Structural-steel shops still weld end plates, cleats and stiffeners to beams by hand. It is slow, and welders are hard to find. They need a beam welding cell: a robot that travels along a line of tacked beams, finds each joint and welds it while the next beam is laid out further along. The hall crane loads the beams and turns them over. The shop's own automation team installs the cell, programs it and keeps it running. It wants spares for the whole machine, robot included, from one supplier.

The cell stands on the existing hall floor, without a pit, among spatter and grinding dust. The plant provides the fence, three-phase power, gas and compressed air. We expect to build 40 cells a year. We are a machine builder with welding, machining, sheet-metal, assembly and paint shops, and with outside suppliers for castings, forgings, mouldings, gears, printed parts, electronics and catalogue components.

| Need | Target or limit |
|---|---|
| Travel along the line | at least 9 m, at 0.5 m/s |
| Load on the tool face | 12 kg, centre of mass 80 mm ahead and 50 mm aside |
| Arc | 450 A at 60% duty |
| Wire | 1.2 mm, from 250 kg drums 510 mm across and 850 mm high |
| Joint position | up to 10 mm off the drawing |
| Supports | for one beam up to 3.6 m long and 1 t; bearing width at least 0.85 m, height 750 to 950 mm |
| Knock on a support from a swinging beam | 2 kN at the top |
| Walkway between machine and supports | at least 0.5 m |
| Height of the structure | at most 3.4 m |
| Floor length | at most 14.5 m |
| Total mass, with a light beam | at most 5 t |
| Hall | 400 V, up to 35 °C |
| Safety | ISO 10218, two-channel emergency stop |

## Design

**1. Hang the arm over the beam, from one side**

The torch must reach both sides of a beam that lies anywhere on the supports. An arm standing on a carriage beside the beam is simplest, but the far end of the supports is 2.16 m from the track's centreline and the wrist reaches only 2.01 m. A gantry reaches everything, but puts a second rail where beams are loaded. So one floor track carries a column whose hood reaches over the supports, and the arm hangs under it, 1.74 m from the track's centreline.

The wire tip is 636 mm ahead of the wrist centre. With the torch at 45° on the farthest support end, the wrist is at most 1.46 m from the shoulder, of 1.86 m available. The walkway is 640 mm.

**2. Rails that also hold down**

About 2 t moves. With the arm stretched away from the track, the centre of mass lies about 0.41 m out, just past the near rail at 0.40 m. Plain wheels would lift, so I use size 35 profile rails with three blocks each. The near rail then carries all of it, about 20 kN, on blocks rated 49.5 kN each.

A stop from 0.5 m/s in 100 mm is 1.25 m/s², or 2.4 kN for 1.95 t. The rack drive is rated at 3 kN. A 27-tooth module 3 pinion behind a 20:1 gearbox needs 2,360 rpm. A limit switch trips 120 mm before the rubber buffers at either end.

**3. A straight track from short pieces**

Our milling table takes 2.4 m, so the track is six welded sections: two of 1.48 m and four of 2.4 m. Each has two 150 × 200 × 8 tubes, with 25 mm bars on top that are milled after welding. Splices are screwed, then reamed and dowelled in line. Forty-four feet on hollow levelling screws, with the anchor through each screw, suit an uneven floor.

**4. A hood that does not twist**

The stretched arm puts about 1.33 kN m of twist into the hood, which is 157 mm high beside the pad. Open below, with 8 mm walls and a 6 mm roof, it would turn about 4.6° over the 373 mm between pad and column if free to warp. A 6 mm floor closes it to a box. The hood's own twist then moves the tool about 0.2 mm at 2 m. The column is a plate box too, lighter than a solid or cast post.

No table of ours takes the welded column, so its foot and the arm's pad are not machined in place. The ground pad, 34 mm thick, is never welded: eight M12 screws hold it on shims. The column stands on shims under eight M20 bolts.

**5. Six axes, sized at full stretch**

We build the arm ourselves, so that spares come from one place. Loads use estimated masses: upper arm 51 kg, elbow with wire feeder 45, forearm 17, wrist 6, payload 12.

| Axis | Needs | Drive's rating | Motor torque × ratio, before losses |
|---|---|---|---|
| J1 | about 180 kg m²; 200°/s in 0.64 s | 980 N m | 12 × 125 = 1,500 |
| J2 | about 1,130 N m | 1,225 N m | 12 × 145 = 1,740 |
| J3 | about 320 N m | 412 N m | 4.5 × 126 = 567 |
| J4 | 22 N m, and about 2 for the wrist | 52 N m | 1.3 × 60 = 78 |
| J5 | 22 N m, and about 2 for the wrist | 27 N m | 0.64 × 60 = 38 |
| J6 | 6 N m | 20 N m | 0.64 × 45 = 29 |

J1 to J3 have cycloidal reducers whose angular main bearings carry the next link. The wrist has hypoid sets, which leave its middle hollow. Each hypoid pinion has a clamped bearing pair for thrust and a needle bearing beside its teeth.

Base, turret and upper arm are ductile iron. From the elbow on the castings are aluminium, because that weight hangs on J2. The forearm tube, 106 mm outside and 78 inside, sees about 3 N/mm² at its milled flats (220 N m over 73 cm³), so stiffness sets its size.

**6. Current, wire and signals through moving joints**

450 A at 60% duty heats like 348 A, so the welding leads are 120 mm² (2.9 A/mm²), and 240 mm² in the energy chain. An insulating disc and bushes keep the current out of the wrist.

The arm's wires pass through J1 loose, between clamps 488 mm apart. At 170° they twist about 350° per metre. The hoses and the welding lead hang in a loop outside: their 31 mm bundle and the 18 mm of wires would fill J1's 52 mm pipe and leave no room to twist. The torch cable goes through forearm and wrist, out of the spatter but for about 170 mm at J5, where its braid is still to be tested.

The drum rides on the carriage. An assist drive in the column pushes the wire on to the feeder at the elbow, so the conduit's bends do not multiply back tension. A laser seam finder beside the torch corrects for misplaced joints; a copper spatter shield covers its outer side.

**7. Supports that take a knock**

Two trestles stand 2.35 m apart, with tops of 100 × 100 × 5 tube at 830 mm. One tonne in the middle of the 875 mm between legs gives 40 N/mm² (10 kN × 875 / 4 over 54 cm³). A 2 kN knock taken by one leg gives 30 N/mm² at its foot (2 kN × 815 mm over 54 cm³). It pulls an anchor with 8.3 to 11 kN, depending on where the foot plate bears on the floor. A 10 mm plate would see 190 to 255 N/mm² (that pull × 50 mm over 2.2 cm³) and could pass its yield of 235, so the plate is 15 mm thick and sees at most about 112 (11 kN × 50 mm over 4.9 cm³). Two M16 wedge anchors hold each foot, with a permitted pull of 11 kN each in cracked C20/25 concrete.

**Making, at 40 a year**

- Column, hood, cabinet and brackets: laser-cut plate and sheet, bent or rolled, and welded. This needs no tooling, and profiles change freely.
- Track and trestles: sawn hollow section and bar.
- Seven arm castings: sand-cast, with 1.5° draft and 4 mm of machining stock. The reducer seats are jig-ground.
- Spindles, caps and spur gears: turned; the gears are hobbed, case-hardened and ground.
- Motor covers, forearm lid and cable guide: sintered PA12, as 40 a year do not justify moulds.
- Bought: motors, reducers, bearings, hypoid sets, rails, rack, chain, controller, welding source, cooler, torch, feeder and service unit.

**Assembly and service**

1. Join, level and anchor the sections; fit the rails with their blocks, then rack and chain.
2. Screw the deck to the blocks; fit the track drive, then the separately welded cabinet.
3. Lift the column on by its lug, level the pad, shim, bolt through the lowest hatch and ream for dowels; fit the cabinet's units.
4. Build and wire the arm on the bench: wrist, forearm and elbow make one unit, which joins turret, base and upper arm last. Turn it over and bolt it up with four M16, on a dowel and a diamond pin.
5. Fit hoses, torch and drum; set and anchor the trestles; calibrate.

Hatches reach the column's bolts and cable ties. Every gear room of the arm has an outlet plug and a grease inlet, except J6's, which is filled through J5's, and that of the wrist's two spur pairs, which has no port and is greased when the wrist is built.

**Check against the brief**

- Travel: met, 10.07 m between switching points; 0.5 m/s met by calculation, at 2,360 of 4,500 rpm.
- 12 kg payload: to be tested. On estimated masses J2 has only about 8% left and J5 about 11%, and hoses and cables come out of that. So the static torque isn't shown until all are weighed; J2 may need a larger reducer.
- 450 A at 60%: met by the ratings of source, torch and leads; heating in the chain, and of the source in the warm cabinet, to be tested.
- Wire drum: met, the cradle has 588 mm between its sides and is open above.
- Joints 10 mm off: to be tested.
- Supports: met, 975 mm wide and 830 mm high; a 3.6 m beam overhangs each trestle by 0.63 m; 1 t met by calculation, at 40 of 235 N/mm². The 2 kN knock is met by calculation in leg and foot plate, which sees about 112 of 235 N/mm², and still to be tested. The anchors bear their 11 kN only in sound concrete, C20/25 or better, and at worst have nothing in hand: a longer foot or larger anchors must be worked out. Before the trestles are released, the hall's floor must be checked for that with a test pull, because a support that gives way could drop its beam.
- Walkway: met, 640 mm; the weld return lead crosses it and still needs a ramp.
- Height: met, 3.06 m.
- Floor length: met, 13.1 m with the drum cradle overhanging the track's end.
- Mass: estimated 4.25 t; to be weighed.
- Hall at 35 °C: to be tested. 700 m³/h carries off 3.5 kW at a 15 K rise, so air leaves at 50 °C. Welding sources are usually rated at 40 °C, so this one needs ducted hall air or a larger fan, and the units' heat must still be summed. All mains units are for 400 V.
- Spatter and dust: to be tested. The blocks have scrapers, but rails and rack lie open and may need covers.
- Safety: emergency-stop circuits are two-channel; ISO 10218 still to be assessed.

Weak spots still open:

- At 4,230 rpm J2's 2.5 kW motor gives only 5.6 N m continuously, so top speed at full stretch relies on short overload. Its torque curve must show 7.8 N m there (1,130 / 145) plus the reducer's losses, or J2 must run slower.
- A torch held level against the near face of a beam at the track end of the supports leaves 0.11 m between wrist centre and cabinet. Such welds need a steeper torch. The buyer must be asked whether the joints allow that; if not, the trestles must move out.
- The arm can reach its own column; controller zones, not in the model yet, must keep it off.
- J1's stop pins bend in a crash. To renew them, the arm must come down and be parted at J1, and the old pins drilled out of their blind holes. A pulling thread in each pin has yet to be drawn.

design.py (build123d, millimetres) builds the pieces and their assembly, and ends with product, the parts list, where each made piece names the folder of its shop programs. Its other words: bodies: what moves as one, the first standing still; joins: how the copies of a body hold; joints: a tree, each at 0 in the pose drawn; stops: copies that meet at the end of a range; couples: gears, screws, belts and cables; cables: drawn only; order: each copy with the way it comes from, and how far; show: about six seconds of the product at work; stands: false if it is held, hung or bolted down; mounted: what a wall, door or bench holds; yearly: how many are made in a year; spec: the ratings, loads, sizes and flows of such a product; drives: what moves each axis; tools: tool points with their payload; harnesses: wires and cables with their ends, holds and runs, cut to length; tolerances: datums, sizes and fits that matter, by piece. Part 1 of 7:

FILE: design.py
"""Beam welding robot: a six-axis arm hung under a curved column that rides a floor track."""
import math
from bisect import bisect
from functools import cache
from itertools import accumulate
from typing import NamedTuple

from build123d import *


# ---- Axes
PAD_Z, ARM_Y = 2845, -1740  # where the arm hangs
SHOULDER_OUT, SHOULDER_UP, UPPER_ARM, ELBOW_OFFSET, FOREARM, FLANGE_OUT = 150, 525, 790, 250, 1040, 100
POSE = {"J1": 12, "J2": 120.5, "J3": 158.5, "J4": 0, "J5": 37, "J6": 0}  # from the zero marks; J3 against the upper arm
LIMITS = {"J1": (-170, 170), "J2": (-100, 160), "J3": (-75, 180), "J4": (-200, 200), "J5": (-140, 140), "J6": (-270, 270)}
STOPS = {"J2": (142, -18, 90), "J3": (105, -30, 270)}  # radius of the lugs; angle of the upper arm's lug to it; its own direction at zero
STOP_D, STOP_LEVELS, OVERRUN, J1_STOP_R, J1_STOP_BOSS, J1_PIN, J1_PIN_SINK = 32, (92, 108), 2, 152, 54, (24, 90), 36
J1_PIN_PRESS = 0.055  # u7 in H7, as the pins hang overhead
DRAFT, STOCK, LEAD_IN, PLAY = 1.5, 4, 0.5, 0.04  # castings' draft and stock; chamfer and clearance of seats
PRESS, SEAT, JOURNAL, SQUEEZE = 0.03, 0.01, 0.005, 0.25  # interference of hubs, of bearing seats and journals, and of seals and grommets
SHIM, SHIM_RANGE = 0.5, 0.2  # each mesh is set by a shim chosen this far to either side
NIP = 0.5  # the gap that lets a cap clamp its bearing rings; a pair may be 0.3 short
RING_NIP = NIP + SHIM_RANGE  # the same behind a ring gear, which clamps through its shim
EDGE_BREAK = 0.25  # on the cut edges of these plates and panels, which hands meet and which are too large to tumble
DRESSED = ("End plate", "Short track tray", "Track tray", "Deck", "Column left side", "Column right side", "Column front", "Column waist", "Column belly", "Column back", "Column nape", "Column hatch",
           "Hood front", "Hood nose", "Hood rear", "Hood crown", "Hood throat", "Arm pad", "Pad flange", "Cabinet end", "Cabinet front", "Cabinet rear", "Cabinet roof",
           "Upper hatch", "Lower hatch", "Louvre panel", "Rear door", "Cradle side", "Drum shelf", "Cable duct")
DIAMOND_PINS = {"Base diamond pin": (8, 0.04, 1.5), **{name + " diamond pin": (4, 0.02, 0.8) for name in ("Wrist", "Gear case", "J5 ring")}}  # size, play of the head, width of its lands
PIN_COLLARS = {4: (5, 1, 5.5, 1.1), 8: (10, 2, 11, 2.1)}  # by the pin's size: its collar's diameter and height, and those of the collar's counterbore

# ---- Fasteners: all go in with threadlocker, and the gear rooms' flanges with liquid sealant; neither is drawn
PITCH = {3: 0.5, 4: 0.7, 5: 0.8, 6: 1, 8: 1.25, 10: 1.5, 12: 1.75, 16: 2, 20: 2.5}
FINE = {8: 1, 12: 1, 16: 1.5, 17: 1, 27: 1, 36: 1.5, 48: 1}  # of grease fittings, sensors, glands and bearing nuts
CLEAR = {3: 3.4, 4: 4.5, 5: 5.5, 6: 6.6, 8: 9, 10: 11, 12: 13.5, 16: 17.5, 20: 22}
HEADS = {"ISO4762": {3: (5.5, 3, 2.5), 4: (7, 4, 3), 5: (8.5, 5, 4), 6: (10, 6, 5), 8: (13, 8, 6), 10: (16, 10, 8), 12: (18, 12, 10)},  # across, high, key
         "ISO7380": {4: (7.6, 2.2, 2.5), 5: (9.5, 2.75, 3), 6: (10.5, 3.3, 4)},
         "ISO4017": {8: (13, 5.3, 0), 12: (18, 7.5, 0), 16: (24, 10, 0), 20: (30, 12.5, 0)}}
KEYS = {8: 2, 11: 4, 12: 4, 14: 5, 24: 8, 32: 10}  # DIN 6885 key width by shaft
CENTRE_THREADS = {14: (5, 12.5), 24: (8, 19)}  # DIN 332 thread in a motor shaft's end, and its depth

# ---- Track
SECTION, SHORT_SECTION = 2400, 1480  # no longer than the table on which they are milled after welding
TRACK_X1, RAIL_X1, RAIL_L = 6620, 6240, 12000
SECTIONS = [("Short track", SHORT_SECTION), *[("Track", SECTION)] * 3, ("Pocket track", SECTION), ("Short track", SHORT_SECTION)]
TRACK_X0, RAIL_X0 = TRACK_X1 - sum(length for _, length in SECTIONS), RAIL_X1 - RAIL_L
SECTION_X = list(accumulate((length for _, length in SECTIONS), initial=TRACK_X0))
BEAM_TUBE, BEAM_Y, BEAM_Z0 = (150, 200, 8), 375, 20
BEAM_Z1 = BEAM_Z0 + BEAM_TUBE[1]
BAR_W, BAR_T, SHOULDER_H, REBATE_R = 120, 25, 4, 5  # the seats of rails, rack and blocks are milled this deep, and leave a shoulder to set them against
RAIL_Y, RAIL_Z, RAIL_W, RAIL_H, RAIL_SINK, RAIL_SCREW_PITCH = 400, BEAM_Z1 + BAR_T - SHOULDER_H, 34, 29, 12, 80  # profile rail 35, ISO 12090
BLOCK_L, BLOCK_W, BLOCK_H, BLOCK_GAP, BLOCK_HOLES, BLOCK_X = 112, 70, 55, 7.5, 50, (-460, 425, 965)
RACK_MODULE, RACK_SIDE, RACK_PITCH_Y, RACK_SCREW_Y, PINION_TEETH, PINION_X = 3, 29, -316, -331, 27, 60
RACK_STEP, RACK_LENGTHS, RACK_TEETH, RACK_HOLES, RACK_DOWEL_END = math.pi * RACK_MODULE, 11, 108, 8, 34.4  # stock racks, each with eight screws and two dowels
RACK_L, RACK_X = RACK_TEETH * RACK_STEP, PINION_X + RACK_STEP
FELT_TEETH, FELT_W, FELT_AXLE, FELT_X, FELT_STUD, FELT_PLAY = 18, 25, 12, PINION_X - 15 * RACK_STEP, 11, 0.2
GUARD_D, GUARD_WALL, GUARD_GAP, GUARD_SCREWS, GUARD_EAR_T, GUARD_HOLE, GUARD_COLLAR = 122, 4, 3, 146, 8, 9.5, (14, 1)
PINION_Y = RACK_PITCH_Y + RACK_MODULE * PINION_TEETH / 2
FOOT_W, FOOT_OUT, FOOT_H, FOOT_T, FOOT_Z, JACK_OUT, JACK_L, JACK_NUT = 130, 80, 95, 12, 8, 45, 80, (20, 30, 18)
FOOT_ROWS = [(-5200, 620, 3), (-2665, 620, 6), (885, 620, 6), (4640, 580, 7)]  # middle, pitch, count
ANCHOR_D, ANCHOR_PROUD, FLOOR_WASHER = 12, 34, (60, 4)
TIE_TUBE, TIES = (100, 50, 4), {SHORT_SECTION: (900, 2), SECTION: (700, 3)}  # pitch and count
POCKET_TUBE, POCKET_OUT, POCKET_X, POCKET_Z = (180, 80, 5), 35, (3070, 4370, 4990), 76  # right through each beam; the forks cross the track before the trays go in
POCKET_VENTS = [(-1040, -40), (120, -40), (700, -40)]
SPLICE, SPLICE_WELDED, SPLICE_Z = (200, 90, 10), 50, BEAM_Z0 + BEAM_TUBE[1] / 2
SPLICE_HOLES, SPLICE_DOWELS, LIFTING_SPAN = [(x, y) for x in (55, 105) for y in (-25, 25)], [(25, 0), (132, 0)], 0.6
END_PLATE = [(-450, 20), (450, 20), (450, 235), (375, 385, 28), (290, 235), (-290, 235), (-375, 385, 28), (-450, 235)]
END_T, LIFTING_EYE, BUFFER_D, BUFFER_L, BUFFER_Z, BUFFER_POST_T, BUFFER_POST = 15, (24, 315), 50, 40, 315, 25, [(-45, 0), (45, 0), (25, 100, 15), (-25, 100, 15)]
TRAY_W, TRAY_LIP, TRAY_T, TRAY_Z, TRAY_SCREW_Y = 556, 22, 2, BEAM_Z0 + TIE_TUBE[1], 266
TRAYS = {SHORT_SECTION: ("Short track tray", 1), SECTION: ("Track tray", 2)}
CHAIN_W, CHAIN_H, CHAIN_WALL, CHAIN_LINK, CHAIN_R = 56, 150, 6, 100, 200  # the chain lies on its side
CHAIN_FIXED, CHAIN_TOWED_X, CHAIN_BEND_X, CHAIN_Z = (4500, 225), 200, -2900, TRAY_Z + TRAY_T
CHAIN_TOWED_Y = CHAIN_FIXED[1] - 2 * CHAIN_R
CHAIN_BRACKET_W, CHAIN_BRACKET_T, CHAIN_BRACKET_FOOT, CHAIN_END_L, CHAIN_GRIP = 84, 6, 70, 20, 50
LIMIT_AT, LIMIT_CAM = (-115, 335), (160, 24, 20)
LIMIT_LEAD, LIMIT_GAP = 120, 2  # the switch meets its cam this far before the carriage meets the buffers, and is set this far above it

# ---- Carriage, cabinet, column and hood
DECK_Z0, DECK_T = RAIL_Z + BLOCK_H - SHOULDER_H, 25
DECK_Z1 = DECK_Z0 + DECK_T
# No table takes the welded column, so its foot and its pad are not faced: both lie on shims, chosen from 0.5 to 3.5 for each screw
LEVELLING, FOOT_SHIM, PAD_SHIM_D, JACKING_POINTS = 2, 75, 37, (140, 940)
COLUMN_Z0 = DECK_Z1 + LEVELLING
CABINET_X0, COLUMN_X0, COLUMN_X1, FRONT_Y, BACK_Y = -545, 545, 1065, -440, 620
SIDE_T, SKIN_T, WALL_T, ROOF_T, HATCH_T = 8, 6, 5, 3, 2
TRAVEL = (RAIL_X0 + BUFFER_L - CABINET_X0, RAIL_X1 - BUFFER_L - COLUMN_X1)
DECK_WINDOWS = [(300, 500, -220, -100), (-440, -200, 40, 310), (0, 440, 190, 330), (660, 950, -250, 300)]
ROOF_Z, EAVES_Z, SEAM_Z, WAIST_Z, NAPE_Z, CHIN_Z, HOOD_Z = 1632, 1385, 1600, 1915, 2486, 2662, 3058
PAD_W, PAD_GRIND, PAD_BORE, PAD_FLANGE_T, PAD_SCREWS = 344, 0.5, 180, 20, (290, 150)
PAD_T = 35 - 2 * PAD_GRIND
HOOD_Y0, HOOD_Y1, PAD_TOP = ARM_Y - PAD_W / 2 + SIDE_T, ARM_Y + PAD_W / 2 - SIDE_T, PAD_Z + PAD_T + LEVELLING + PAD_FLANGE_T  # between the hood's walls
COLUMN_IN = COLUMN_X1 - COLUMN_X0 - 2 * SIDE_T
ROOF = [(BACK_Y, EAVES_Z), (100, ROOF_Z, 2250), (FRONT_Y, ROOF_Z)]
BELLY = [(HOOD_Y0, CHIN_Z), (-1153, 2557, 2350), (FRONT_Y, WAIST_Z)]
NAPE = [(BACK_Y, NAPE_Z), (-545, 2975, 6000), (HOOD_Y1 + 0.5, HOOD_Z)]
CROWN = [(COLUMN_X1, HOOD_Z), (-10, HOOD_Z, 300), (-PAD_W / 2, PAD_TOP + 5)]
PAD_LAP, HOOD_FLOOR_NOTCH_X = 6, 248  # throat and floor lap the pad flange; the floor is notched as far as the throat rises into it
THROAT, THROAT_W = [(PAD_W / 2 - PAD_LAP, PAD_TOP), (330, PAD_TOP, 320), (COLUMN_X0 - 5, CHIN_Z)], 80
HOOD_REAR_EDGE = [(200, PAD_TOP, 30), (260, 2740, 200), (460, 2612), (COLUMN_X0, 2612)]
DIAPHRAGM_Z, BULKHEAD_Y, BULKHEAD_Z, TIE_BAR = (1000, 1850), -700, (2170, 2925), 20
TIE_PLATE, TIE_SLOT, TIE_SPAN, LANES = (50, 4), (5, 10), 20, {"pendant": 660, "hoses": 720, "assist": 785, "signal": 850, "power": 930}
COLUMN_DOOR, HOOD_PORT, WINDOW_R = (-330, 90, 430, 900), (-1860, -1620, 2760, 2880), 30
COLUMN_FOOT_T, COLUMN_FOOT_RIM, BLOCK_ACCESS = 20, 110, 76
COLUMN_HATCH, COLUMN_HATCH_AT = 450, [(90, 640), (90, 2130), (-440, 2520)]  # in the right wall, for the column's bolts and the cable ties
LIFTING_LUG, LIFTING_LUG_T, LIFTING_LUG_AT, LIFTING_HOLE = [(-130, -60), (130, -60), (0, 130, 40)], 15, (745, -400, 2860), (32, 50)  # over the column's centre of mass
LIFTING_RIB, LIFTING_RIBS_ALONG = (100, 10), (985, 1150)  # from wall to wall under both ends of the lug, this far up the nape
ASSIST_AT, ASSIST, ASSIST_FOOT, ASSIST_COUPLING = (680, BULKHEAD_Y, 2670), (90, 110, 150), (110, 6), 20  # the wire's assist drive on the bulkhead
HOOD_SEAM_X, SEAM_BEVEL, BELLY_SCREWS = 125, 4, (30, 350)  # the screws plug threads for clips, this far up from the waist
UPPER_HATCH, LOWER_HATCH, LOUVRE_PANEL, REAR_DOOR = (-15, 440, 1050, 1565), (-25, 375, 355, 830), (-425, -30, 900, 1245), (-535, 540, 325, 1340)
HATCH_LAP, HATCH_EDGE = 36, 20
LOUVRE, LOUVRE_GRID = (155, 20, 8), (175, 41, 2, 7)
ACCESS_SLOT, ACCESS_Z = (90, 16), 352  # over each guide block
CLEAT, CLEAT_HOLE, FRONT_CLEATS, REAR_CLEATS, END_CLEATS = (50, 34, 10), 21, (-330, 0, 330), (-400, -100, 510), (-300, -100)  # inside the cabinet's walls
CRADLE = [(CABINET_X0, 390), (CABINET_X0, 1196), (-770, 1196, 700), (-1280, 968), (-1280, 390)]
CRADLE_WINDOWS = [[(-1150, 525, 15), (-830, 525, 10), (-1150, 830, 15)], [(-700, 510, 10), (-700, 1030, 15), (-1130, 900, 15)]]
CRADLE_Y, CRADLE_FLANGE_W, SHELF_Z = (-330, 270), 40, 410
DRUM_AT, DRUM_D, DRUM_H, STRAP_Z = (-880, -30), 510, 850, 1000
SADDLE_W, SADDLE_DEEP, SADDLE_Z = 440, 185, (470, STRAP_Z)  # the strap draws the drum into two saddles
CONE = [(516, -75), (536, -75), (536, -66), (528, -64), (528, 10), (462, 14), (135, 345), (100, 362), (30, 362), (30, 356), (96, 356), (128, 340), (455, 0), (516, 0)]
CONE_TOP, OUTLET_L = 362, 310
CONE_WINDOW, CONE_WINDOW_ANGLES, CONE_CLIP_ANGLE = [(440, 30), (451, 30), (195, 290), (184, 290)], (193, 48), 46
POST_TUBE, POST_AT, POST_TOP, POST_SOCKET = (50, 50, 4), (105, -260), 1905, (-45, 31, -58, 0, -85, 4)
ROOF_RIB_H, ROOF_RIB_T = 50, 6  # from wall to wall under both sides of the service post
SOCKET_PLATE, SOCKET_PLATE_T, SOCKET_AT = (165, 175), 4, (-260, 1915)
STOP_AT = (200, 1300)  # on the column's right wall
CONTROLLER, CONTROLLER_AT = (520, 450, 520), (215, 365)
WELDER, WELDER_AT, COOLER = (330, 600, 570), (-320, 270), (300, 480, 300)
UNIT_FOOT, UNIT_LUG = 5, 25
FAN_AT, FAN_FRAME, FAN_CUT, FAN_DEEP, FAN_SCREWS = (-250, 260), (323, 25), 292, 130, 308  # 700 m3/h carry 3.5 kW off at 15 K

# ---- Trestles and work
TRESTLE_X, TRESTLE_Y, TRESTLE_H, TRESTLE_TUBE = (-1362, 985), (-2110, -1235), 830, (100, 100, 5)
TRESTLE_FOOT, TRESTLE_HOLES, TRESTLE_CAP_T = (260, 130, 15), 200, 4
TRESTLE_ANCHOR = (16, 28, 17.8)  # size, and how far it and its nut stand above the foot; a knock of 2 kN pulls it with up to 11 kN
WORK_X, WORK_Y, WORK_SECTION = (-1770, 1480), -1245, (150, 272, 7, 11)  # wide, deep, web, flange

# ---- Servo motors with brake and absolute encoder, and cycloidal reducers
# Each motor's own shaft seal closes its gear room; the seals inside bought units are not drawn
class Servo(NamedTuple):
    name: str
    side: float
    pilot: float
    circle: float
    screw: int
    shaft: int
    shaft_l: float
    flange_t: float
    ends: tuple  # of stator, brake and encoder, behind the mounting face
    torque: float
    grams: float
    plugs: tuple  # sealed circular plugs for power and encoder: kind, across, place


LARGE_PLUGS, SMALL_PLUGS = (("M17 6", 21, -12), ("M12 6", 15, 14)), (("M12 power 6", 18, -7), ("M8 6", 11, 10))
SERVO_130 = Servo("AC servo motor 400 V 2.5 kW 12 N m, 2000 rpm rated and 4500 at most, 130 flange, IP65, with shaft seal, 24 V brake and absolute encoder", 130, 110, 145, 8, 24, 40, 12, (125, 165, 195), 12, 11500, LARGE_PLUGS)
SERVO_90 = Servo("AC servo motor 400 V 1 kW 4.5 N m, 2100 rpm rated and 4500 at most, 90 flange, IP65, with shaft seal, 24 V brake and absolute encoder", 90, 80, 100, 6, 14, 30, 9, (105, 135, 162), 4.5, 5000, LARGE_PLUGS)
SERVO_60 = Servo("AC servo motor 400 V 400 W 1.3 N m, 3000 rpm rated and 5000 at most, 60 flange, IP65, with shaft seal, 24 V brake and absolute encoder", 60, 50, 70, 5, 11, 25, 7, (70, 96, 118), 1.3, 1600, SMALL_PLUGS)
SERVO_46 = Servo("AC servo motor 400 V 200 W 0.64 N m, 3000 rpm rated and 5000 at most, 46 flange, IP65, with shaft seal, 24 V brake and absolute encoder", 46, 30, 53, 3, 8, 26, 5, (75, 100, 120), 0.64, 850, SMALL_PLUGS)
PILOT_H = 3


class Reducer(NamedTuple):
    name: str
    ratio: float
    case_d: float
    pilot: float
    spigot: float
    flange_t: float
    length: float  # from the case's face to the output face
    output_d: float
    bore: float
    sun_d: float  # J2 and J3: ratio = 1 + 40 pins x planet / sun
    hub_d: float  # of the input gear
    crank_r: float
    grams: float


J1_REDUCER = Reducer("hollow cycloidal reducer size 100C, 980 N m, with angular main bearings and lip seal", 35.75, 250, 210, 6, 55, 61, 190, 70, 100, 100, 70, 19500)
J2_REDUCER = Reducer("cycloidal reducer size 125N, 145:1, 1225 N m, with angular main bearings and lip seal", 145, 221, 182, 18, 24, 55, 160, 30, 20.4, 42, 47, 13900)
J3_REDUCER = Reducer("cycloidal reducer size 42N, 126:1, 412 N m, with angular main bearings and lip seal", 126, 159, 133, 12, 20, 50, 118, 22, 16, 26, 33, 6300)
PLANET_T, PLANET_ROOM, OUTPUT_SEAT = 8, {J2_REDUCER: 172, J3_REDUCER: 120}, 3
GEARBOX_RATIO, GEARBOX_SIDE, GEARBOX_L, GEARBOX_PILOT, GEARBOX_CIRCLE, GEARBOX_SHAFT = 20, 140, 170, 110, 165, 32

# ---- Base and turret, measured from the pad along J1
BASE_SIDE, BASE_FLANGE_T, BASE_BOLTS, BASE_H, BASE_D, BASE_WALL, BASE_TOP_T = 343, 22, 300, 240, (336, 296), 10, 28
BASE_BACK, BASE_BOX_W, BASE_BOX_H, BASE_WINDOW, BASE_WINDOW_Z = 176, 180, 218, 124, 108
PLATE_SIZE, PLATE_T, PLATE_Z = (160, 180), 5, 120
BASE_SOCKETS = {"Power socket": ((-22, 82), (93, 43), (83, 32), 29), "Signal socket": ((44, 82), (36, 36), (26, 26), 22)}  # place, flange, screws, height
POWER_HOUSING, POWER_CUT_OUT, SIGNAL_BARREL, SOCKET_TAIL = (73, 43), (65, 35), 23, 14  # a heavy-duty connector of size 10B, and an M23
J1_TWIST_Z, CABLE_BRACKET_X, CABLE_BRACKET_W, CABLE_BRACKET_T = (52, 540), (40, 115), 50, 6
BASE_ROOF = BASE_H - BASE_TOP_T
BASE_CRADLE = (220, 304)  # four M12 for the eye bolts, 340 kg each, and for the fork cradle that turns the arm over and lifts it
BATTERY_BOX, BATTERY_BOX_Z = (116, 92, 85), 160
PIPE_D, PIPE_BORE, PIPE_FLANGE, PIPE_END = 60, 52, (80, 5), 354
TURRET_Z0 = BASE_H - OUTPUT_SEAT + J1_REDUCER.length
TURRET_Z1, J1_ROOM_D, J1_ROOM_Z = 350, 184, 330
J1_MODULE, J1_TEETH, J1_GEAR_Z, J1_GEAR_BORE, J1_MOTOR_ANGLE = 2, (24, 84), (316, 328), 74, 120
J1_CENTRES = J1_MODULE * sum(J1_TEETH) / 2
TURRET_PLAN = [(-152, -146, 144), (152, -146, 130), (176, 0), (140, 140, 100), (-24, 196, 25), (-146, 140, 22), (-156, 0)]
TURRET_SIDE = [(0, 292.5), (128, 295.5), (200, 332), (200, 351.5), (0, 355.5), (-150, 345), (-150, 295.5)]
TURRET_DRUM = [(48, 335), (160, 335), (185, 385, 60), (282, 455, 110), (282, 655, 125), (22, 655, 125), (22, 470, 90), (48, 425, 60)]
TURRET_WING = [(120, 440), (120, 648), (-45, 648, 25), (-45, 490, 12), (10, 470, 20)]
TURRET_RIB, TURRET_NOSE, TURRET_NOSE_W = [(-66, 345), (-48, 345), (14, 486), (-4, 486)], (136, 184, 305, 364), 40
TURRET_TAB, MARK_PLATE = (-40, 40, 294.9, 341), (76, 40, 2)  # the tab carries the stop pin of J1 and the plate for its zero mark; the marks of all axes are labels
J2_SEAT, J2_MOTOR_SEAT, TURRET_FAR, TURRET_WEB, TURRET_RIM, J2_MOTOR_BOSS = 80, 6, 12, 55, 16, 182  # from the arm's middle plane toward the upper arm
LINK_FACE = J2_SEAT + J2_REDUCER.length
J1_CAP = [(95, -74, 74, -74, 74, 8), (130, -73, 73, -73, 73, 8), (170, -72, 72, -72, 72, 8), (210, -62, 62, -62, 62, 5), (250, -55, 55, -55, 55, 4)]
J2_CAP = [(22, -112, 112, -112, 112, 3), (78, -102, 102, -102, 102, 3.5), (143, -86, 86, -88, 88, 4.5), (206, -76, 76, -80, 80, 4.5)]
COVER_WALL = 3
DRESS_PLATE, DRESS_T = [(x, y, 8) for x, y in ((15, -80), (-70, -80), (-110, -30), (-160, -30), (-205, -105), (-275, -105), (-275, -135), (-130, -135), (-95, -205), (-25, -205), (15, -140))], 12

# ---- Upper arm: along it, across it, and out from the arm's middle plane
LINK_MID, LINK_WALL, LINK_FLOOR, LINK_PADS, LINK_ROOM, LINK_WINDOW_X = 156, 10, 155, 188, (108, 705), (170, 400, 650)
LINK_ROWS = [(x, lo, hi, inner, 186, 5, LINK_MID) for x, lo, hi, inner in [
    (-120, -120, 120, 134), (8, -120, 120, 134), (60, -112, 112, 132), (140, -94, 94, 122), (240, -83, 80, 114), (450, -80, 72, 112),
    (620, -84, 76, 116), (720, -87, 85, 130), (782, -88, 88, 134), (878, -88, 88, 134)]]
LINK_RECESS, LINK_DRAIN = (168, 124), 8.5
DUCT_X, DUCT_MID, DUCT_W, DUCT_H, DUCT_LIP, DUCT_T = (100, 715), -15, 50, 33, 19, 1.5
DUCT_TIE_X, DUCT_SCREW_X, DUCT_SCREW_V = (112, 703), (118, 698), (DUCT_MID - DUCT_W / 2 - 11, DUCT_MID + DUCT_W / 2 + 11)
DUCT_SLOT, DUCT_SLOT_X = (3, 9), (145, 175, 640, 670)  # for further ties
HOSE_BRACKET_X, HOSE_BRACKET_V, HOSE_BRACKET_W, HOSE_BRACKET_T, HOSE_POST = (228, 590), (-78, 116), 30, 6, (14, 33)
HOSE_V, HOSE_D, HOSE_CLAMP_W, HOSE_CLAMP_T = 80, 28, 64, 20
HOSE_BRACKET_W0 = LINK_PADS + DUCT_T + HOSE_POST[1]
HOSE_LEVEL = HOSE_BRACKET_W0 + HOSE_BRACKET_T + HOSE_CLAMP_T

# ---- Elbow, measured from J3
J3_SEAT, J3_MOTOR_SEAT = LINK_FACE - J3_REDUCER.length, 27
ELBOW_CHEEK = [(-78, -148, 40), (92, -148, 40), (92, -90, 30), (120, -55, 20), (120, 40, 15), (204, 40, 10), (204, 190, 10), (168, 200, 10), (168, 278, 10),
               (76, 278, 10), (76, 105, 25), (-92, 80, 85)]
J4_BARREL, J4_REAR, J4_FRONT, J4_ROOM_D, J4_ROOM_X = (168, 136), 72, 206, 132, 166
J4_MOTOR_AT, J4_MOTOR_Z, J4_PINION_D, J4_RING_D, J4_RING_X, J4_RATIO, J4_STEADY_Z = (146.5, 30), 75, 14, 124, (154, 164), 60, 184
J4_BEARING_X, J4_CAP_X1, J4_COVER_T, TUBE_X, TUBE_D, TUBE_BORE, TUBE_CIRCLE = 172, 216, 8, (244, 570), 106, 80, 93
PASSAGE = 44  # for the torch cable
GUIDE_FLANGE, GUIDE_SCREWS, GUIDE_WALL, GUIDE_GAP = (120, 5), 110, 1.2, 1  # the cable guide stands still inside J4's spindle
GUIDE_SLOT, GUIDE_SLOT_OFF = (12.5, 16, 30), -3  # width, radius and sweep of its slot for the servo wires
SENSOR_WAY, SENSOR_WAY_AT = 8, (8.5, 11.5)  # its bore for the sensor lead, which so cannot wedge across them
TORCH_WAY, TORCH_WAY_OFF, TORCH_WAY_END, FLANGE_LINER = 24, -7, 430, (36, 30)  # its tube for the torch cable, and the bush in J6
TUBE_FLAT_X, TUBE_FLAT_DEEP, TUBE_HOLES = (270, 545), 6, (250, 30)  # a flat on each side, with four M4 for extra equipment
J3_CAP = [(4, -66, 66, -66, 66, 5), (70, -62, 62, -62, 62, 5), (130, -57, 57, -57, 57, 4), (184, -52, 52, -52, 52, 4)]
J4_HOOD, J4_HOOD_GAP = (108, 205, -80, 72, -57, 68), 1.5
CHEEK = (55, 80)  # inner and outer face
LOAD_POINTS, CLIP_POINTS = [(-45, -115), (60, -115), (99, 39)], [(180, 55), (180, 78)]  # for extra equipment; screws plug the last three
J4_BOSS, J4_NECK = (112, 181, 71, 116), (127, 166, 92, 200)
ELBOW_WEB = [(190, 72, 4), (203, 72, 4), (203, 200), (190, 200)]
ELBOW_RIBS, ELBOW_POCKET = [(92, 110, 100, 195), (148, 182, 100, 195)], (115, 143, 118, 162)
ELBOW_CROSS_RIB, BARREL_POINTS = (101, 165, 101, 114), [(96, 220), (96, 235)]
FEEDER, FEEDER_FRONT, FEEDER_BRACKET_T = (-150, 56, -80, 70, 128, 315), -30, 6

# ---- Forearm, measured from J3; wrist, measured from J5
FOREARM_X1, FOREARM_SPLIT, FOREARM_BACK_T = 867, -88, 14
FOREARM_ROWS = [(TUBE_X[1] - 3, -62, 55, -55, 55, 2.3, 0), (582, -84, 57, -58, 58, 3.5, 0), (600, -106, 58, -60, 60, 5, 0), (630, -115, 58, -61, 61, 6, 0),
                (760, -116, 58, -61, 61, 6, 0), (FOREARM_X1 + 3, -116, 57, -61, 61, 6, 0)]
FOREARM_ROOM, LID_SCREW_X, LID_SCREW_Z = (-111, 52, 49), (632, 694, 756, 820), 55
PRONG = (51, 105)  # inner and outer face, from the middle plane
SHAFT_WAY_D, SHAFT_WAY_X = 20, -70  # the bores round the pinion shafts, and where they end
PRONG_ROWS = [(-165, -110, -34, -50, 50, 4, 0), (-140, -108, -44, -48, 48, 4, 0), (-105, -106, -53, -45, 45, 4, 0), (-60, -104, -54, -46, 46, 4, 0), (-12, -102, -55, -48, 48, 4, 0)]
WRIST_FLANGE_T, PRONG_D, J5_ROOM_D, J5_BEARING_W, J5_COVER_T, J5_COVER_CIRCLE = 16, 108, 86, 58, 6, 97
J5_COVER = [(-56, -26, 8), (-28, -54, 8), (24, -54, 12), (54, -24, 12), (54, 24, 12), (24, 54, 12), (-28, 54, 8), (-56, 26, 8)]
J5_NIPPLE_AT, J5_PLUG_AT, J5_PLUG = (-24, 0), (2, 30), 16
WRIST_MODULE, WRIST_TEETH, WRIST_GEAR_W, GEAR_CASE_T, GEAR_CASE_ROOM = 1, (20, 24), 8, 28, 18
WRIST_SHAFTS, WRIST_MOTOR_Z = {"J5": (-86, 18), "J6": (-90, -18)}, 24.5
J5_HYPOID, J6_HYPOID, J6_BEVEL, HYPOID_D, HYPOID_PINION_D, SHAFT_STEADY_X, CROSS_HEXAGON = 50, 30, 35 / 28, 80, 9.6, -49, 10
GEAR_CASE = [(-30, -48, 6), (-30, 48, 6), (-96, 48, 6), (-108, 30, 6), (-108, -36, 6), (-98, -48, 6)]
WRIST_D, WRIST_X, WRIST_SIDE, J6_BEARING_X, J6_CAP_X1, FLANGE_D, FLANGE_CIRCLE, FLANGE_BORE = 98, (14, 68), (24, 43), 53, 94, 65, 56, 40

# ---- Bearings of the pinion shafts and the cross shaft: bore, outside, width
# Each shaft is located by a clamped back-to-back pair, and steadied beside its teeth by a needle bearing.
# Peak thrust is 4.2 kN on J4's pair, which bears 11, and 3.7 kN on J5's, which bears 7.9; no needle bearing gets half of its static rating
J4_PAIR, WRIST_PAIR, CROSS_INNER, CROSS_OUTER = (17, 35, 10), (10, 26, 8), (12, 28, 8), (12, 24, 6)
SMALL_NEEDLE, LARGE_NEEDLE = (12, 18, 12), (15, 21, 12)
LOCK_RING_L, LOCK_RING_NOSE, SPANNER_HOLE, J4_NUT, WRIST_NUT = 7, 1.5, 2, (28, 5), (8, 13, 4)
J4_PAIR_Z = J4_MOTOR_Z + PILOT_H + 1 + LOCK_RING_L
CROSS_W, CROSS_SPACER, CROSS_END, CROSS_STEADY_W = 41, 2, 90, 95
CROSS_OUTER_W = CROSS_W + CROSS_INNER[2] + CROSS_SPACER
J5_COVER_PILOT, J5_COVER_BOSS, RING_SPIGOT = 2, 32, 1.5
J4_SHOULDER_X, J5_RING_W = J4_BEARING_X + RING_SPIGOT + RING_NIP, J5_BEARING_W + 10
J5_SPINDLE_W = J5_RING_W - RING_SPIGOT - RING_NIP
J6_THREAD, J6_NUT_D, J6_NUT_X, J6_KEY, J6_KEY_X, J6_KEY_SINK = 48, 57, (25, 32), (14, 5), 44.5, 3

# ---- Torch and seam finder, measured from J5
ADAPTER_T, MOUNT_D, MOUNT_CIRCLE, MOUNT_FLANGE = 12, 76, 88, (98, 5)
INSULATION_T, BUSH_D, BUSH_COLLAR = 2, 6, (9, 1.5)  # disc and bushes keep the welding current out of the wrist
ADAPTER = [(50, -50, 49), (50, 50, 49), (-56, 50, 49), (-56, -68, 6), (-30, -68, 10)]
NECK_X, NECK_D, NECK_BEND, NECK_R, NECK_TAIL, NOZZLE_L, STICK_OUT = (350, 495), 16, 22, 90, 22, 82, 12
SENSOR_BAR, SENSOR, SENSOR_SCREW_X, SHIELD_T = (112, 330, -52, -40, -64, -29), (284, 378, -78, -52, -68, -36), (296, 320), 1
BAR_RELIEF = (20, 10)  # long and deep: it keeps the earthed bar 7 mm from the torch mount's flange
SHIELD = [(282, -34), (420, -34), (420, -40), (386, -48), (382, -62), (382, -75), (282, -75)]

# ---- Turned pieces: (diameter, place along the joint's axis), outside first
J1_GEAR_D, J1_PINION_D = J1_MODULE * (J1_TEETH[1] + 2), J1_MODULE * (J1_TEETH[0] + 2)
WRIST_BACK = FOREARM_X1 - FOREARM
WRIST_GEAR_X = (WRIST_BACK - GEAR_CASE_ROOM + 1, WRIST_BACK - 2 - WRIST_GEAR_W, WRIST_BACK - 2)
WRIST_PAIR_X = WRIST_BACK + LOCK_RING_L
WRIST_THREAD_X = (WRIST_GEAR_X[1] - WRIST_PAIR_X - WRIST_NUT[2] - 2, WRIST_GEAR_X[1] - WRIST_PAIR_X + 2)  # on the pinion
LOCK_RINGS = {"J4 lock ring": J4_PAIR[1], "Wrist lock ring": WRIST_PAIR[1]}  # screwed into the mouth of a seat of this size
WRIST_PINION_D, WRIST_GEAR_D = (WRIST_MODULE * (teeth + 2) for teeth in WRIST_TEETH)
PIPE_Z = BASE_H - OUTPUT_SEAT
TURNED = {
    "Cable pipe": [(PIPE_FLANGE[0] - 0.2, PIPE_Z - PIPE_FLANGE[1]), (PIPE_FLANGE[0] - 0.2, PIPE_Z), (PIPE_D, PIPE_Z), (PIPE_D, PIPE_END), (PIPE_BORE, PIPE_END), (PIPE_BORE, PIPE_Z - PIPE_FLANGE[1])],
    "J1 gear": [(J1_GEAR_D, J1_GEAR_Z[0]), (J1_GEAR_D, J1_GEAR_Z[1]), (100, J1_GEAR_Z[1]), (100, J1_GEAR_Z[0] + 6), (J1_GEAR_BORE, J1_GEAR_Z[0] + 6), (J1_GEAR_BORE, J1_GEAR_Z[0])],
    "J1 pinion": [(J1_PINION_D, 314), (J1_PINION_D, 330), (40, 330), (40, 344), (SERVO_130.shaft, 344), (SERVO_130.shaft, 314)],
    "J4 spindle": [(50, J4_REAR - J4_COVER_T), (50, J4_SHOULDER_X), (70, J4_SHOULDER_X), (70, 204), (80, 204), (80, 218), (TUBE_D, 218), (TUBE_D, TUBE_X[0]),
                   (TUBE_BORE - PLAY, TUBE_X[0]), (TUBE_BORE - PLAY, TUBE_X[0] + 4), (PASSAGE, TUBE_X[0] + 4), (PASSAGE, J4_REAR - J4_COVER_T)],
    "J4 cap": [(100 - PLAY, 204), (100 - PLAY, J4_FRONT + NIP), (134, J4_FRONT + NIP), (131, J4_CAP_X1), (95, J4_CAP_X1), (95, 208), (90, 208), (90, 204)],
    "J4 cover": [(166, J4_REAR - J4_COVER_T), (166, J4_REAR), (135.8, J4_REAR), (135.8, J4_REAR + 2), (62, J4_REAR + 2), (62, 67), (54, 67), (54, J4_REAR - J4_COVER_T)],
    "Forearm tube": [(TUBE_D, TUBE_X[0]), (TUBE_D, TUBE_X[1]), (85 - PLAY, TUBE_X[1]), (85 - PLAY, TUBE_X[1] + 2.5), (78, TUBE_X[1] + 2.5), (78, TUBE_X[0] + 6), (TUBE_BORE, TUBE_X[0] + 5), (TUBE_BORE, TUBE_X[0])],
    "J5 spindle": [(60 - PLAY, CROSS_W), (60 - PLAY, WRIST_SIDE[1]), (88, WRIST_SIDE[1]), (88, 50), (45, 50), (45, J5_BEARING_W), (40, J5_BEARING_W), (40, J5_SPINDLE_W),
                   (CROSS_OUTER[1] - SEAT, J5_SPINDLE_W), (CROSS_OUTER[1] - SEAT, CROSS_OUTER_W), (20, CROSS_OUTER_W), (20, CROSS_OUTER_W - CROSS_SPACER),
                   (CROSS_INNER[1] - SEAT, CROSS_OUTER_W - CROSS_SPACER), (CROSS_INNER[1] - SEAT, CROSS_W)],
    "J5 retainer": [(84, J5_RING_W), (84, 73), (58, 73), (58, J5_RING_W)],
    "Tool flange": [(45, WRIST_X[0]), (45, J6_NUT_X[0] - 2), (J6_THREAD, J6_NUT_X[0] - 2), (J6_THREAD, J6_NUT_X[1] + 3), (50, J6_NUT_X[1] + 3),
                    (50, 66), (60, 66), (60, 70), (FLANGE_D - PLAY, 70), (FLANGE_D - PLAY, FLANGE_OUT), (FLANGE_BORE, FLANGE_OUT), (FLANGE_BORE, WRIST_X[0])],
    "J6 cap": [(80 - PLAY, 66), (80 - PLAY, WRIST_X[1] + NIP), (96, WRIST_X[1] + NIP), (96, 75), (82, 75), (82, J6_CAP_X1), (75, J6_CAP_X1), (75, 86), (70, 86), (70, 66)],
    "J6 nut": [(J6_NUT_D, J6_NUT_X[0]), (J6_NUT_D, J6_NUT_X[1]), (J6_THREAD, J6_NUT_X[1]), (J6_THREAD, J6_NUT_X[0])],
    **{name: [(seat + 1, 0), (seat + 1, LOCK_RING_L - LOCK_RING_NOSE), (seat - 0.5, LOCK_RING_L - LOCK_RING_NOSE), (seat - 0.5, LOCK_RING_L), (seat - 9, LOCK_RING_L), (seat - 9, 0)] for name, seat in LOCK_RINGS.items()},
    "Wrist pinion": [(16, WRIST_GEAR_X[0]), (16, WRIST_GEAR_X[1]), (WRIST_PINION_D, WRIST_GEAR_X[1]), (WRIST_PINION_D, WRIST_GEAR_X[2]), (8, WRIST_GEAR_X[2]), (8, WRIST_GEAR_X[0])],
    "Wrist gear": [(WRIST_GEAR_D, WRIST_GEAR_X[1]), (WRIST_GEAR_D, WRIST_GEAR_X[2]), (15, WRIST_GEAR_X[2]), (15, WRIST_PAIR_X), (8, WRIST_PAIR_X), (8, WRIST_GEAR_X[1])],
    "Track pinion": [(RACK_MODULE * (PINION_TEETH + 2), RAIL_Z + 2), (RACK_MODULE * (PINION_TEETH + 2), RAIL_Z + 32), (60, RAIL_Z + 32), (60, RAIL_Z + 52), (GEARBOX_SHAFT, RAIL_Z + 52), (GEARBOX_SHAFT, RAIL_Z + 2)],
}
CHASED = {  # threads cut on the lathe: male, size, and from where to where on the piece
    "Tool flange": (True, J6_THREAD, J6_NUT_X[0] - 2 - WRIST_X[0], J6_NUT_X[1] + 1 - WRIST_X[0]), "J6 nut": (False, J6_THREAD, 0, J6_NUT_X[1] - J6_NUT_X[0]),
    **{name: (True, seat + 1, 0, LOCK_RING_L - LOCK_RING_NOSE) for name, seat in LOCK_RINGS.items()}}
GEARS = {  # module, teeth, width, set screw
    "J1 gear": (J1_MODULE, J1_TEETH[1], 12, 0), "J1 pinion": (J1_MODULE, J1_TEETH[0], 16, 6), "Track pinion": (RACK_MODULE, PINION_TEETH, 30, 8),
    "Wrist pinion": (WRIST_MODULE, WRIST_TEETH[0], WRIST_GEAR_W, 3), "Wrist gear": (WRIST_MODULE, WRIST_TEETH[1], WRIST_GEAR_W, 0)}
BACKLASH = 0.06  # of the module

# ---- Boards and fittings
SUPPLY_D, CONTROL_D = 44, 15  # the bundles in the chain and along the upper arm
SOCKET_L, GROMMET_D, LEAD_GROMMET_D, CLAMP_STUD, VALVE_THREAD, MANIFOLD = 12, 25, 14, 6, 24, (-130, -70, 70, 150, 128, 228)
TRACK_EARTH_AT, DECK_EARTH_AT = (340, 170), (420, -30)
RETURN_AT, RETURN_PITCH, RETURN_BAR, INSULATOR = (-330, 110), 70, (40, 110, 6), (40, 30, 12)  # the weld return's terminal on the end plate; across, high, stud
DECK_RETURN_AT = (-400, -300)  # the same terminal on the deck, where the chain's lead meets the source's
INLET = (CHAIN_FIXED[1] - 80, CHAIN_FIXED[1] + 40, CHAIN_Z - 3, CHAIN_Z + 77)
BATTERY_BOARD, BOARD_T, BOARD_EDGE, STANDOFF_H = (70, 44), 1.6, 5, 10


# ================================================================ Where the pieces stand
NEAR, FORWARD, FLIP, HOME = Plane.XZ.location, Plane.YZ.location, Rot(180, 0, 0), Pos(0, 0, 0)
X, Y, Z = Vector(1, 0, 0), Vector(0, 1, 0), Vector(0, 0, 1)
BASE = Pos(0, ARM_Y, PAD_Z) * Rot(0, 180, 0)
TURRET = BASE * Rot(0, 0, POSE["J1"])
UPPER = TURRET * Pos(SHOULDER_OUT, 0, SHOULDER_UP) * Rot(0, POSE["J2"] - 90, 0)
ELBOW = UPPER * Pos(UPPER_ARM, 0, 0) * Rot(0, 90 - POSE["J3"], 0)
FORE = ELBOW * Pos(0, 0, ELBOW_OFFSET) * Rot(POSE["J4"], 0, 0)
FORK = FORE * Pos(FOREARM, 0, 0)
WRIST = FORK * Rot(0, -POSE["J5"], 0)
TOOL = WRIST * Rot(POSE["J6"], 0, 0)
# Frames with z along a joint's axis: HUB on its fixed side, OUT on its moving side, but for J3 the other way round
J2_HUB, J2_OUT = TURRET * Pos(SHOULDER_OUT, 0, SHOULDER_UP) * NEAR, UPPER * NEAR
J3_HUB, J3_OUT = ELBOW * NEAR, J2_OUT * Pos(UPPER_ARM, 0, 0)
J4_HUB, J4_OUT = ELBOW * Pos(0, 0, ELBOW_OFFSET) * FORWARD, FORE * FORWARD
J5_HUB, J5_OUT, J6_HUB, J6_OUT, FORK_AXIS = FORK * NEAR, WRIST * NEAR, WRIST * FORWARD, TOOL * FORWARD, FORK * FORWARD
BASE_REAR = BASE * Plane(origin=(0, 0, 0), x_dir=(0, -1, 0), z_dir=(-1, 0, 0)).location
FRONT = Pos(0, FRONT_Y, 0) * NEAR
COLUMN_LEFT = Plane(origin=(COLUMN_X0, 0, 0), x_dir=(0, -1, 0), z_dir=(-1, 0, 0)).location
J1_DRIVE = TURRET * Rot(0, 0, J1_MOTOR_ANGLE) * Pos(J1_CENTRES, 0, 0)
J4_DRIVE, TRACK_DRIVE = ELBOW * Pos(*J4_MOTOR_AT, 0), Pos(PINION_X, PINION_Y, 0)
WRIST_CENTRES = WRIST_MODULE * sum(WRIST_TEETH) / 2
WRIST_MESH = {j: math.degrees(math.asin((math.copysign(WRIST_MOTOR_Z, z) - z) / WRIST_CENTRES)) for j, (y, z) in WRIST_SHAFTS.items()}
WRIST_SHAFT = {j: FORK_AXIS * Pos(*at, 0) * Rot(0, 0, WRIST_MESH[j]) for j, at in WRIST_SHAFTS.items()}
WRIST_DRIVE = {j: frame * Pos(WRIST_CENTRES, 0, 0) for j, frame in WRIST_SHAFT.items()}


def up(level):
    return Pos(0, 0, level)


def spin(angle):
    return Rot(0, 0, angle)


def polar(d, angles):
    return [(d / 2 * math.cos(math.radians(a)), d / 2 * math.sin(math.radians(a))) for a in angles]


def circle_of(d, count, start=0.0):
    return polar(d, [start + 360 * k / count for k in range(count)])


def grid(dx, dy, at=(0, 0)):
    return [(at[0] + i * dx / 2, at[1] + j * dy / 2) for i in (-1, 1) for j in (-1, 1)]


def row(pitch, count):
    return [(k - (count - 1) / 2) * pitch for k in range(count)]


def point(frame, *p):
    return (frame * Pos(*p)).position


def way(frame, *v):
    return (point(frame, *v) - frame.position).normalized()


def facing(frame, at, out, along=None):
    return frame * Plane(at, along, out).location


def roof_at(y):
    """Height and slope of the cabinet's roof."""
    (y0, z0), (y1, z1, r) = ROOF[:2]
    slope = math.asin((y - y1 + r * math.tan(math.atan2(z1 - z0, y0 - y1) / 2)) / r)
    return ROOF_Z - r * (1 - math.cos(slope)), math.degrees(slope)


def start_of(name):
    """Where a turned piece begins on its axis."""
    return min(level for _, level in TURNED[name])


class Hole(NamedTuple):
    at: Vector  # middle of the mouth
    out: Vector
    d: float
    depth: float
    kind: str  # drilled, tapped, tapped through, tapped seat (in its mouth), reamed, milled (flat floor) or seat (finished to size, with a lead-in)
    pitch: float = 0


class Recess(NamedTuple):
    on: Plane  # middle of the mouth
    w: float
    h: float
    r: float
    depth: float


class Screws(NamedTuple):
    kind: str
    d: int
    length: float


PLACES, BODY_OF, HOLES, RECESSES, SCREWS, GREASE = {}, {}, {}, {}, {}, {}


def fit(name, body, *places):
    """Sets copies of a piece on a body."""
    for place in places:
        PLACES.setdefault(name, []).append(place)
        BODY_OF[f"{name}-{len(PLACES[name])}"] = body


def bore(name, frame, d, mouth, floor, kind, spots=((0, 0),), pitches=PITCH):
    """Gives a piece holes along the z of a frame, from one level to another."""
    local = PLACES[name][0].inverse() * frame
    out, pitch = way(local, 0, 0, mouth - floor), pitches[d] if kind.startswith("tapped") else 0
    HOLES.setdefault(name, []).extend(Hole(point(local, *spot, mouth), out, d, abs(mouth - floor), kind, pitch) for spot in spots)


def recess(name, frame, w, h, r, depth):
    """Gives a piece a milled oblong under the origin of a frame."""
    RECESSES.setdefault(name, []).append(Recess(Plane(PLACES[name][0].inverse() * frame), w, h, r, depth))


def screws(name, body, frame, spots, d, length, head, face, through=(), into=None, sunk=None, far=None, kind="ISO4762", again=()):
    """Screws whose heads bear at the level head, in a piece whose thread starts at face. sunk: where the counterbore
    opens; far: where a through thread ends; again: further frames that take the same screws."""
    side = math.copysign(1, head - face)
    SCREWS[name] = Screws(kind, d, length)
    fit(name, body, *[f * Pos(*spot, head) * (HOME if side > 0 else FLIP) for f in (frame, *again) for spot in spots])
    for piece in through:
        bore(piece, frame, CLEAR[d], head, face, "drilled", spots)
    if sunk is not None:
        bore(through[0], frame, math.ceil(HEADS[kind][d][0] * (1.5 if kind == "ISO4017" else 1) + 1), sunk, head, "milled", spots)
    if into and far is not None:
        bore(into, frame, d, face, far, "tapped through", spots)
    elif into:
        bore(into, frame, d, face, head - side * (length + math.ceil(2 * PITCH[d])), "tapped", spots)


def dowels(name, body, frame, spots, d, face, below, above, through=None, gap=0):
    """Dowel pins, three diameters long, across the face between two pieces; through: how thick these are; gap: what lies between them, under the face."""
    SCREWS[name] = Screws("ISO2338", d, 3 * d)
    fit(name, body, *[frame * Pos(*spot, face - gap / 2 - 1.5 * d) for spot in spots])
    depths = through or (1.5 * d + 1,) * 2
    bore(below, frame, d, face - gap, face - gap - depths[0], "reamed", spots)
    bore(above, frame, d, face, face + depths[1], "reamed", spots)


def pin_pair(name, body, frame, spots, face, below, above, through=None):
    """For pieces that are made apart and can be exchanged: a dowel locates them, and a diamond pin, pressed into the upper one and relieved toward the dowel, only clocks them."""
    pin, ((x0, y0), (x1, y1)) = name + " diamond pin", spots
    d = DIAMOND_PINS[pin][0]
    sunk_d, sunk = PIN_COLLARS[d][2:]
    dowels(name + " dowel", body, frame, spots[:1], d, face, below, above, through)
    fit(pin, body, frame * Pos(x1, y1, face) * spin(math.degrees(math.atan2(y1 - y0, x1 - x0))))
    for piece, side, depth in zip((below, above), (-1, 1), through or (1.5 * d + 1,) * 2):
        bore(piece, frame, d, face, face + side * depth, "reamed", spots[1:])
    bore(above, frame, sunk_d, face, face + sunk, "milled", spots[1:])

def gear_on(name, body, frame):
    """Sets a gear on its axis, with its key toward +x and its set screw toward +y."""
    fit(name, body, frame * up(start_of(name)))
    size = GEARS[name][3]
    if size:
        shaft, hub = sorted({d for d, _ in TURNED[name]})[:2]
        radial = frame * up(sum(level for d, level in TURNED[name] if d == hub) / 2) * Rot(-90, 0, 0)
        SCREWS[name + " set screw"] = Screws("ISO4026", size, length := {3: 4, 6: 8, 8: 12}[size])
        fit(name + " set screw", body, radial * up(shaft / 2 + length - 0.01))
        if len(PLACES[name]) == 1:
            bore(name, radial, size, hub / 2, shaft / 2 - 1, "tapped through")


def pinion_seats(ring, housing, frame, mouth, pair, needle, start, end):
    """The seat of a pinion's bearing pair with its lock ring, and in line with it that of the needle bearing, from start to end."""
    fit(ring, BODY_OF[housing + "-1"], frame * up(mouth))
    bore(housing, frame, pair[1], mouth, mouth + LOCK_RING_L + 2 * pair[2], "seat")
    bore(housing, frame, pair[1] + 1, mouth, mouth + LOCK_RING_L, "tapped seat", pitches=FINE)
    bore(housing, frame, needle[1] - PRESS, start, end + 0.7, "reamed")
    if len(PLACES[ring]) == 1:
        bore(ring, frame, SPANNER_HOLE, mouth, mouth + LOCK_RING_L, "drilled", circle_of(pair[1] - 4.5, 4))


def grease_port(fitting, host, frame, wall, spot_face=0, d=8):
    """A nipple or an outlet plug in a port with a fine thread, on the frame's origin."""
    fit(fitting, BODY_OF[host + "-1"], frame)
    GREASE.setdefault(host, []).append(f"{fitting}-{len(PLACES[fitting])}")
    if spot_face:
        bore(host, frame, 16, spot_face, 0, "milled")
    if wall > 20:
        bore(host, frame, d, 0, -10, "tapped", pitches=FINE)
        bore(host, frame, 6, 0, -wall, "drilled")
    else:
        bore(host, frame, d, 0, -wall, "tapped through", pitches=FINE)


# ---- Track
SIDES = (-1, 1)
RAIL_STATIONS = [RAIL_X0 + RAIL_L / 2 + x for x in row(RAIL_SCREW_PITCH, RAIL_L // RAIL_SCREW_PITCH)]
RACK_STATIONS = [RACK_X + x for x in row(RACK_L / RACK_HOLES, RACK_LENGTHS * RACK_HOLES)]
RACK_DOWELS = [RACK_X + x + dx for x in row(RACK_L, RACK_LENGTHS) for dx in row(RACK_L - 2 * RACK_DOWEL_END, 2)]
RACK_BACK_Y, LAND_Y = RACK_PITCH_Y + RACK_MODULE - RACK_SIDE, RAIL_Y - RAIL_W / 2
BARS, SPLICED = {}, []
SCREWS["Rack dowel"] = Screws("ISO2338", 8, 40)
for number, ((kind, length), start) in enumerate(zip(SECTIONS, SECTION_X), 1):
    middle, inward = start + length / 2, 1 if start < POCKET_X[0] else -1
    within = lambda stations, y: [(x, y) for x in stations if start < x < start + length]
    x0, x1 = max(start - 2 * REBATE_R, RAIL_X0), min(start + length + 2 * REBATE_R, RAIL_X1)
    rail_bar = {1: "Left rail bar", len(SECTIONS): "Right rail bar"}.get(number, "Track rail bar")
    for s, bar in zip(SIDES, (f"Rack bar {number}", rail_bar)):
        first, BARS[bar] = bar not in BARS, length
        fit(kind + " beam", "frame", Pos(middle, s * BEAM_Y, SPLICE_Z) * spin(90 - 90 * inward) * (FLIP if s == inward and kind != "Pocket track" else HOME))
        fit(bar, "frame", Pos(middle, s * BEAM_Y, BEAM_Z1))
        screws("Rail screw", "frame", up(RAIL_Z), within(RAIL_STATIONS, s * RAIL_Y), 8, 30, RAIL_H - RAIL_SINK, 0, into=bar if first else None, far=BEAM_Z1 - RAIL_Z)
        if first:
            edges = [(s * LAND_Y, s * (BEAM_Y + BAR_W / 2 + REBATE_R)), (RACK_BACK_Y, BAR_W / 2 - BEAM_Y + REBATE_R)][:1 + (s < 0)]
            for shoulder, edge in edges:
                recess(bar, Pos((x0 + x1) / 2, (shoulder + edge) / 2, RAIL_Z + SHOULDER_H), x1 - x0, abs(edge - shoulder), REBATE_R, SHOULDER_H)
            bore(bar, up(BEAM_Z1), 12, BAR_T, 0, "tapped through", [(middle + dx, s * (LAND_Y - 20)) for dx in row(LIFTING_SPAN * length, 2)])  # for four eye bolts of 340 kg
    screws("Rack screw", "frame", up(RAIL_Z), within(RACK_STATIONS, RACK_SCREW_Y), 8, 35, RACK_SIDE - 9, 0, into=f"Rack bar {number}", far=BEAM_Z1 - RAIL_Z)
    bore(f"Rack bar {number}", HOME, 8, RAIL_Z, BEAM_Z1, "reamed", within(RACK_DOWELS, RACK_SCREW_Y))
    ties, (tray, count) = row(*TIES[length]), TRAYS[length]
    fit("Cross tie", "frame", *[Pos(middle + dx, 0, BEAM_Z0 + TIE_TUBE[1] / 2) * spin(90) for dx in ties])
    fit(tray, "frame", *[Pos(middle + dx, 0, TRAY_Z) * spin(180 * k) for k, dx in enumerate(row(length / count, count))])
    screws("Tray screw", "frame", up(TRAY_Z), grid(2 * ties[-1], 2 * TRAY_SCREW_Y, (middle, 0)), 6, 10, TRAY_T, 0, [tray] * (len(PLACES[tray]) == count), kind="ISO7380")
    # Each splice is welded to the neighbour toward the fork pockets, and screwed to its section; with the rail seats in line, the dowel holes are reamed through plate and beam together
    for s in SIDES * (kind != "Pocket track"):
        fit("Splice plate", "frame", facing(HOME, (middle + inward * length / 2, s * (BEAM_Y - BEAM_TUBE[0] / 2), SPLICE_Z), Y * -s, X * -inward))
        SPLICED.append(kind + " beam")
bore("Cross tie", PLACES["Cross tie"][0], 6, TIE_TUBE[1] / 2, TIE_TUBE[1] / 2 - TIE_TUBE[2], "tapped through", circle_of(2 * TRAY_SCREW_Y, 2))
screws("Splice screw", "frame", PLACES["Splice plate"][0], SPLICE_HOLES, 8, 20, SPLICE[2], 0, ["Splice plate"], kind="ISO4017", again=PLACES["Splice plate"][1:])
SCREWS["Splice dowel"] = Screws("ISO2338", 8, 20)
fit("Splice dowel", "frame", *[place * Pos(*spot, -BEAM_TUBE[2]) for place in PLACES["Splice plate"] for spot in SPLICE_DOWELS])
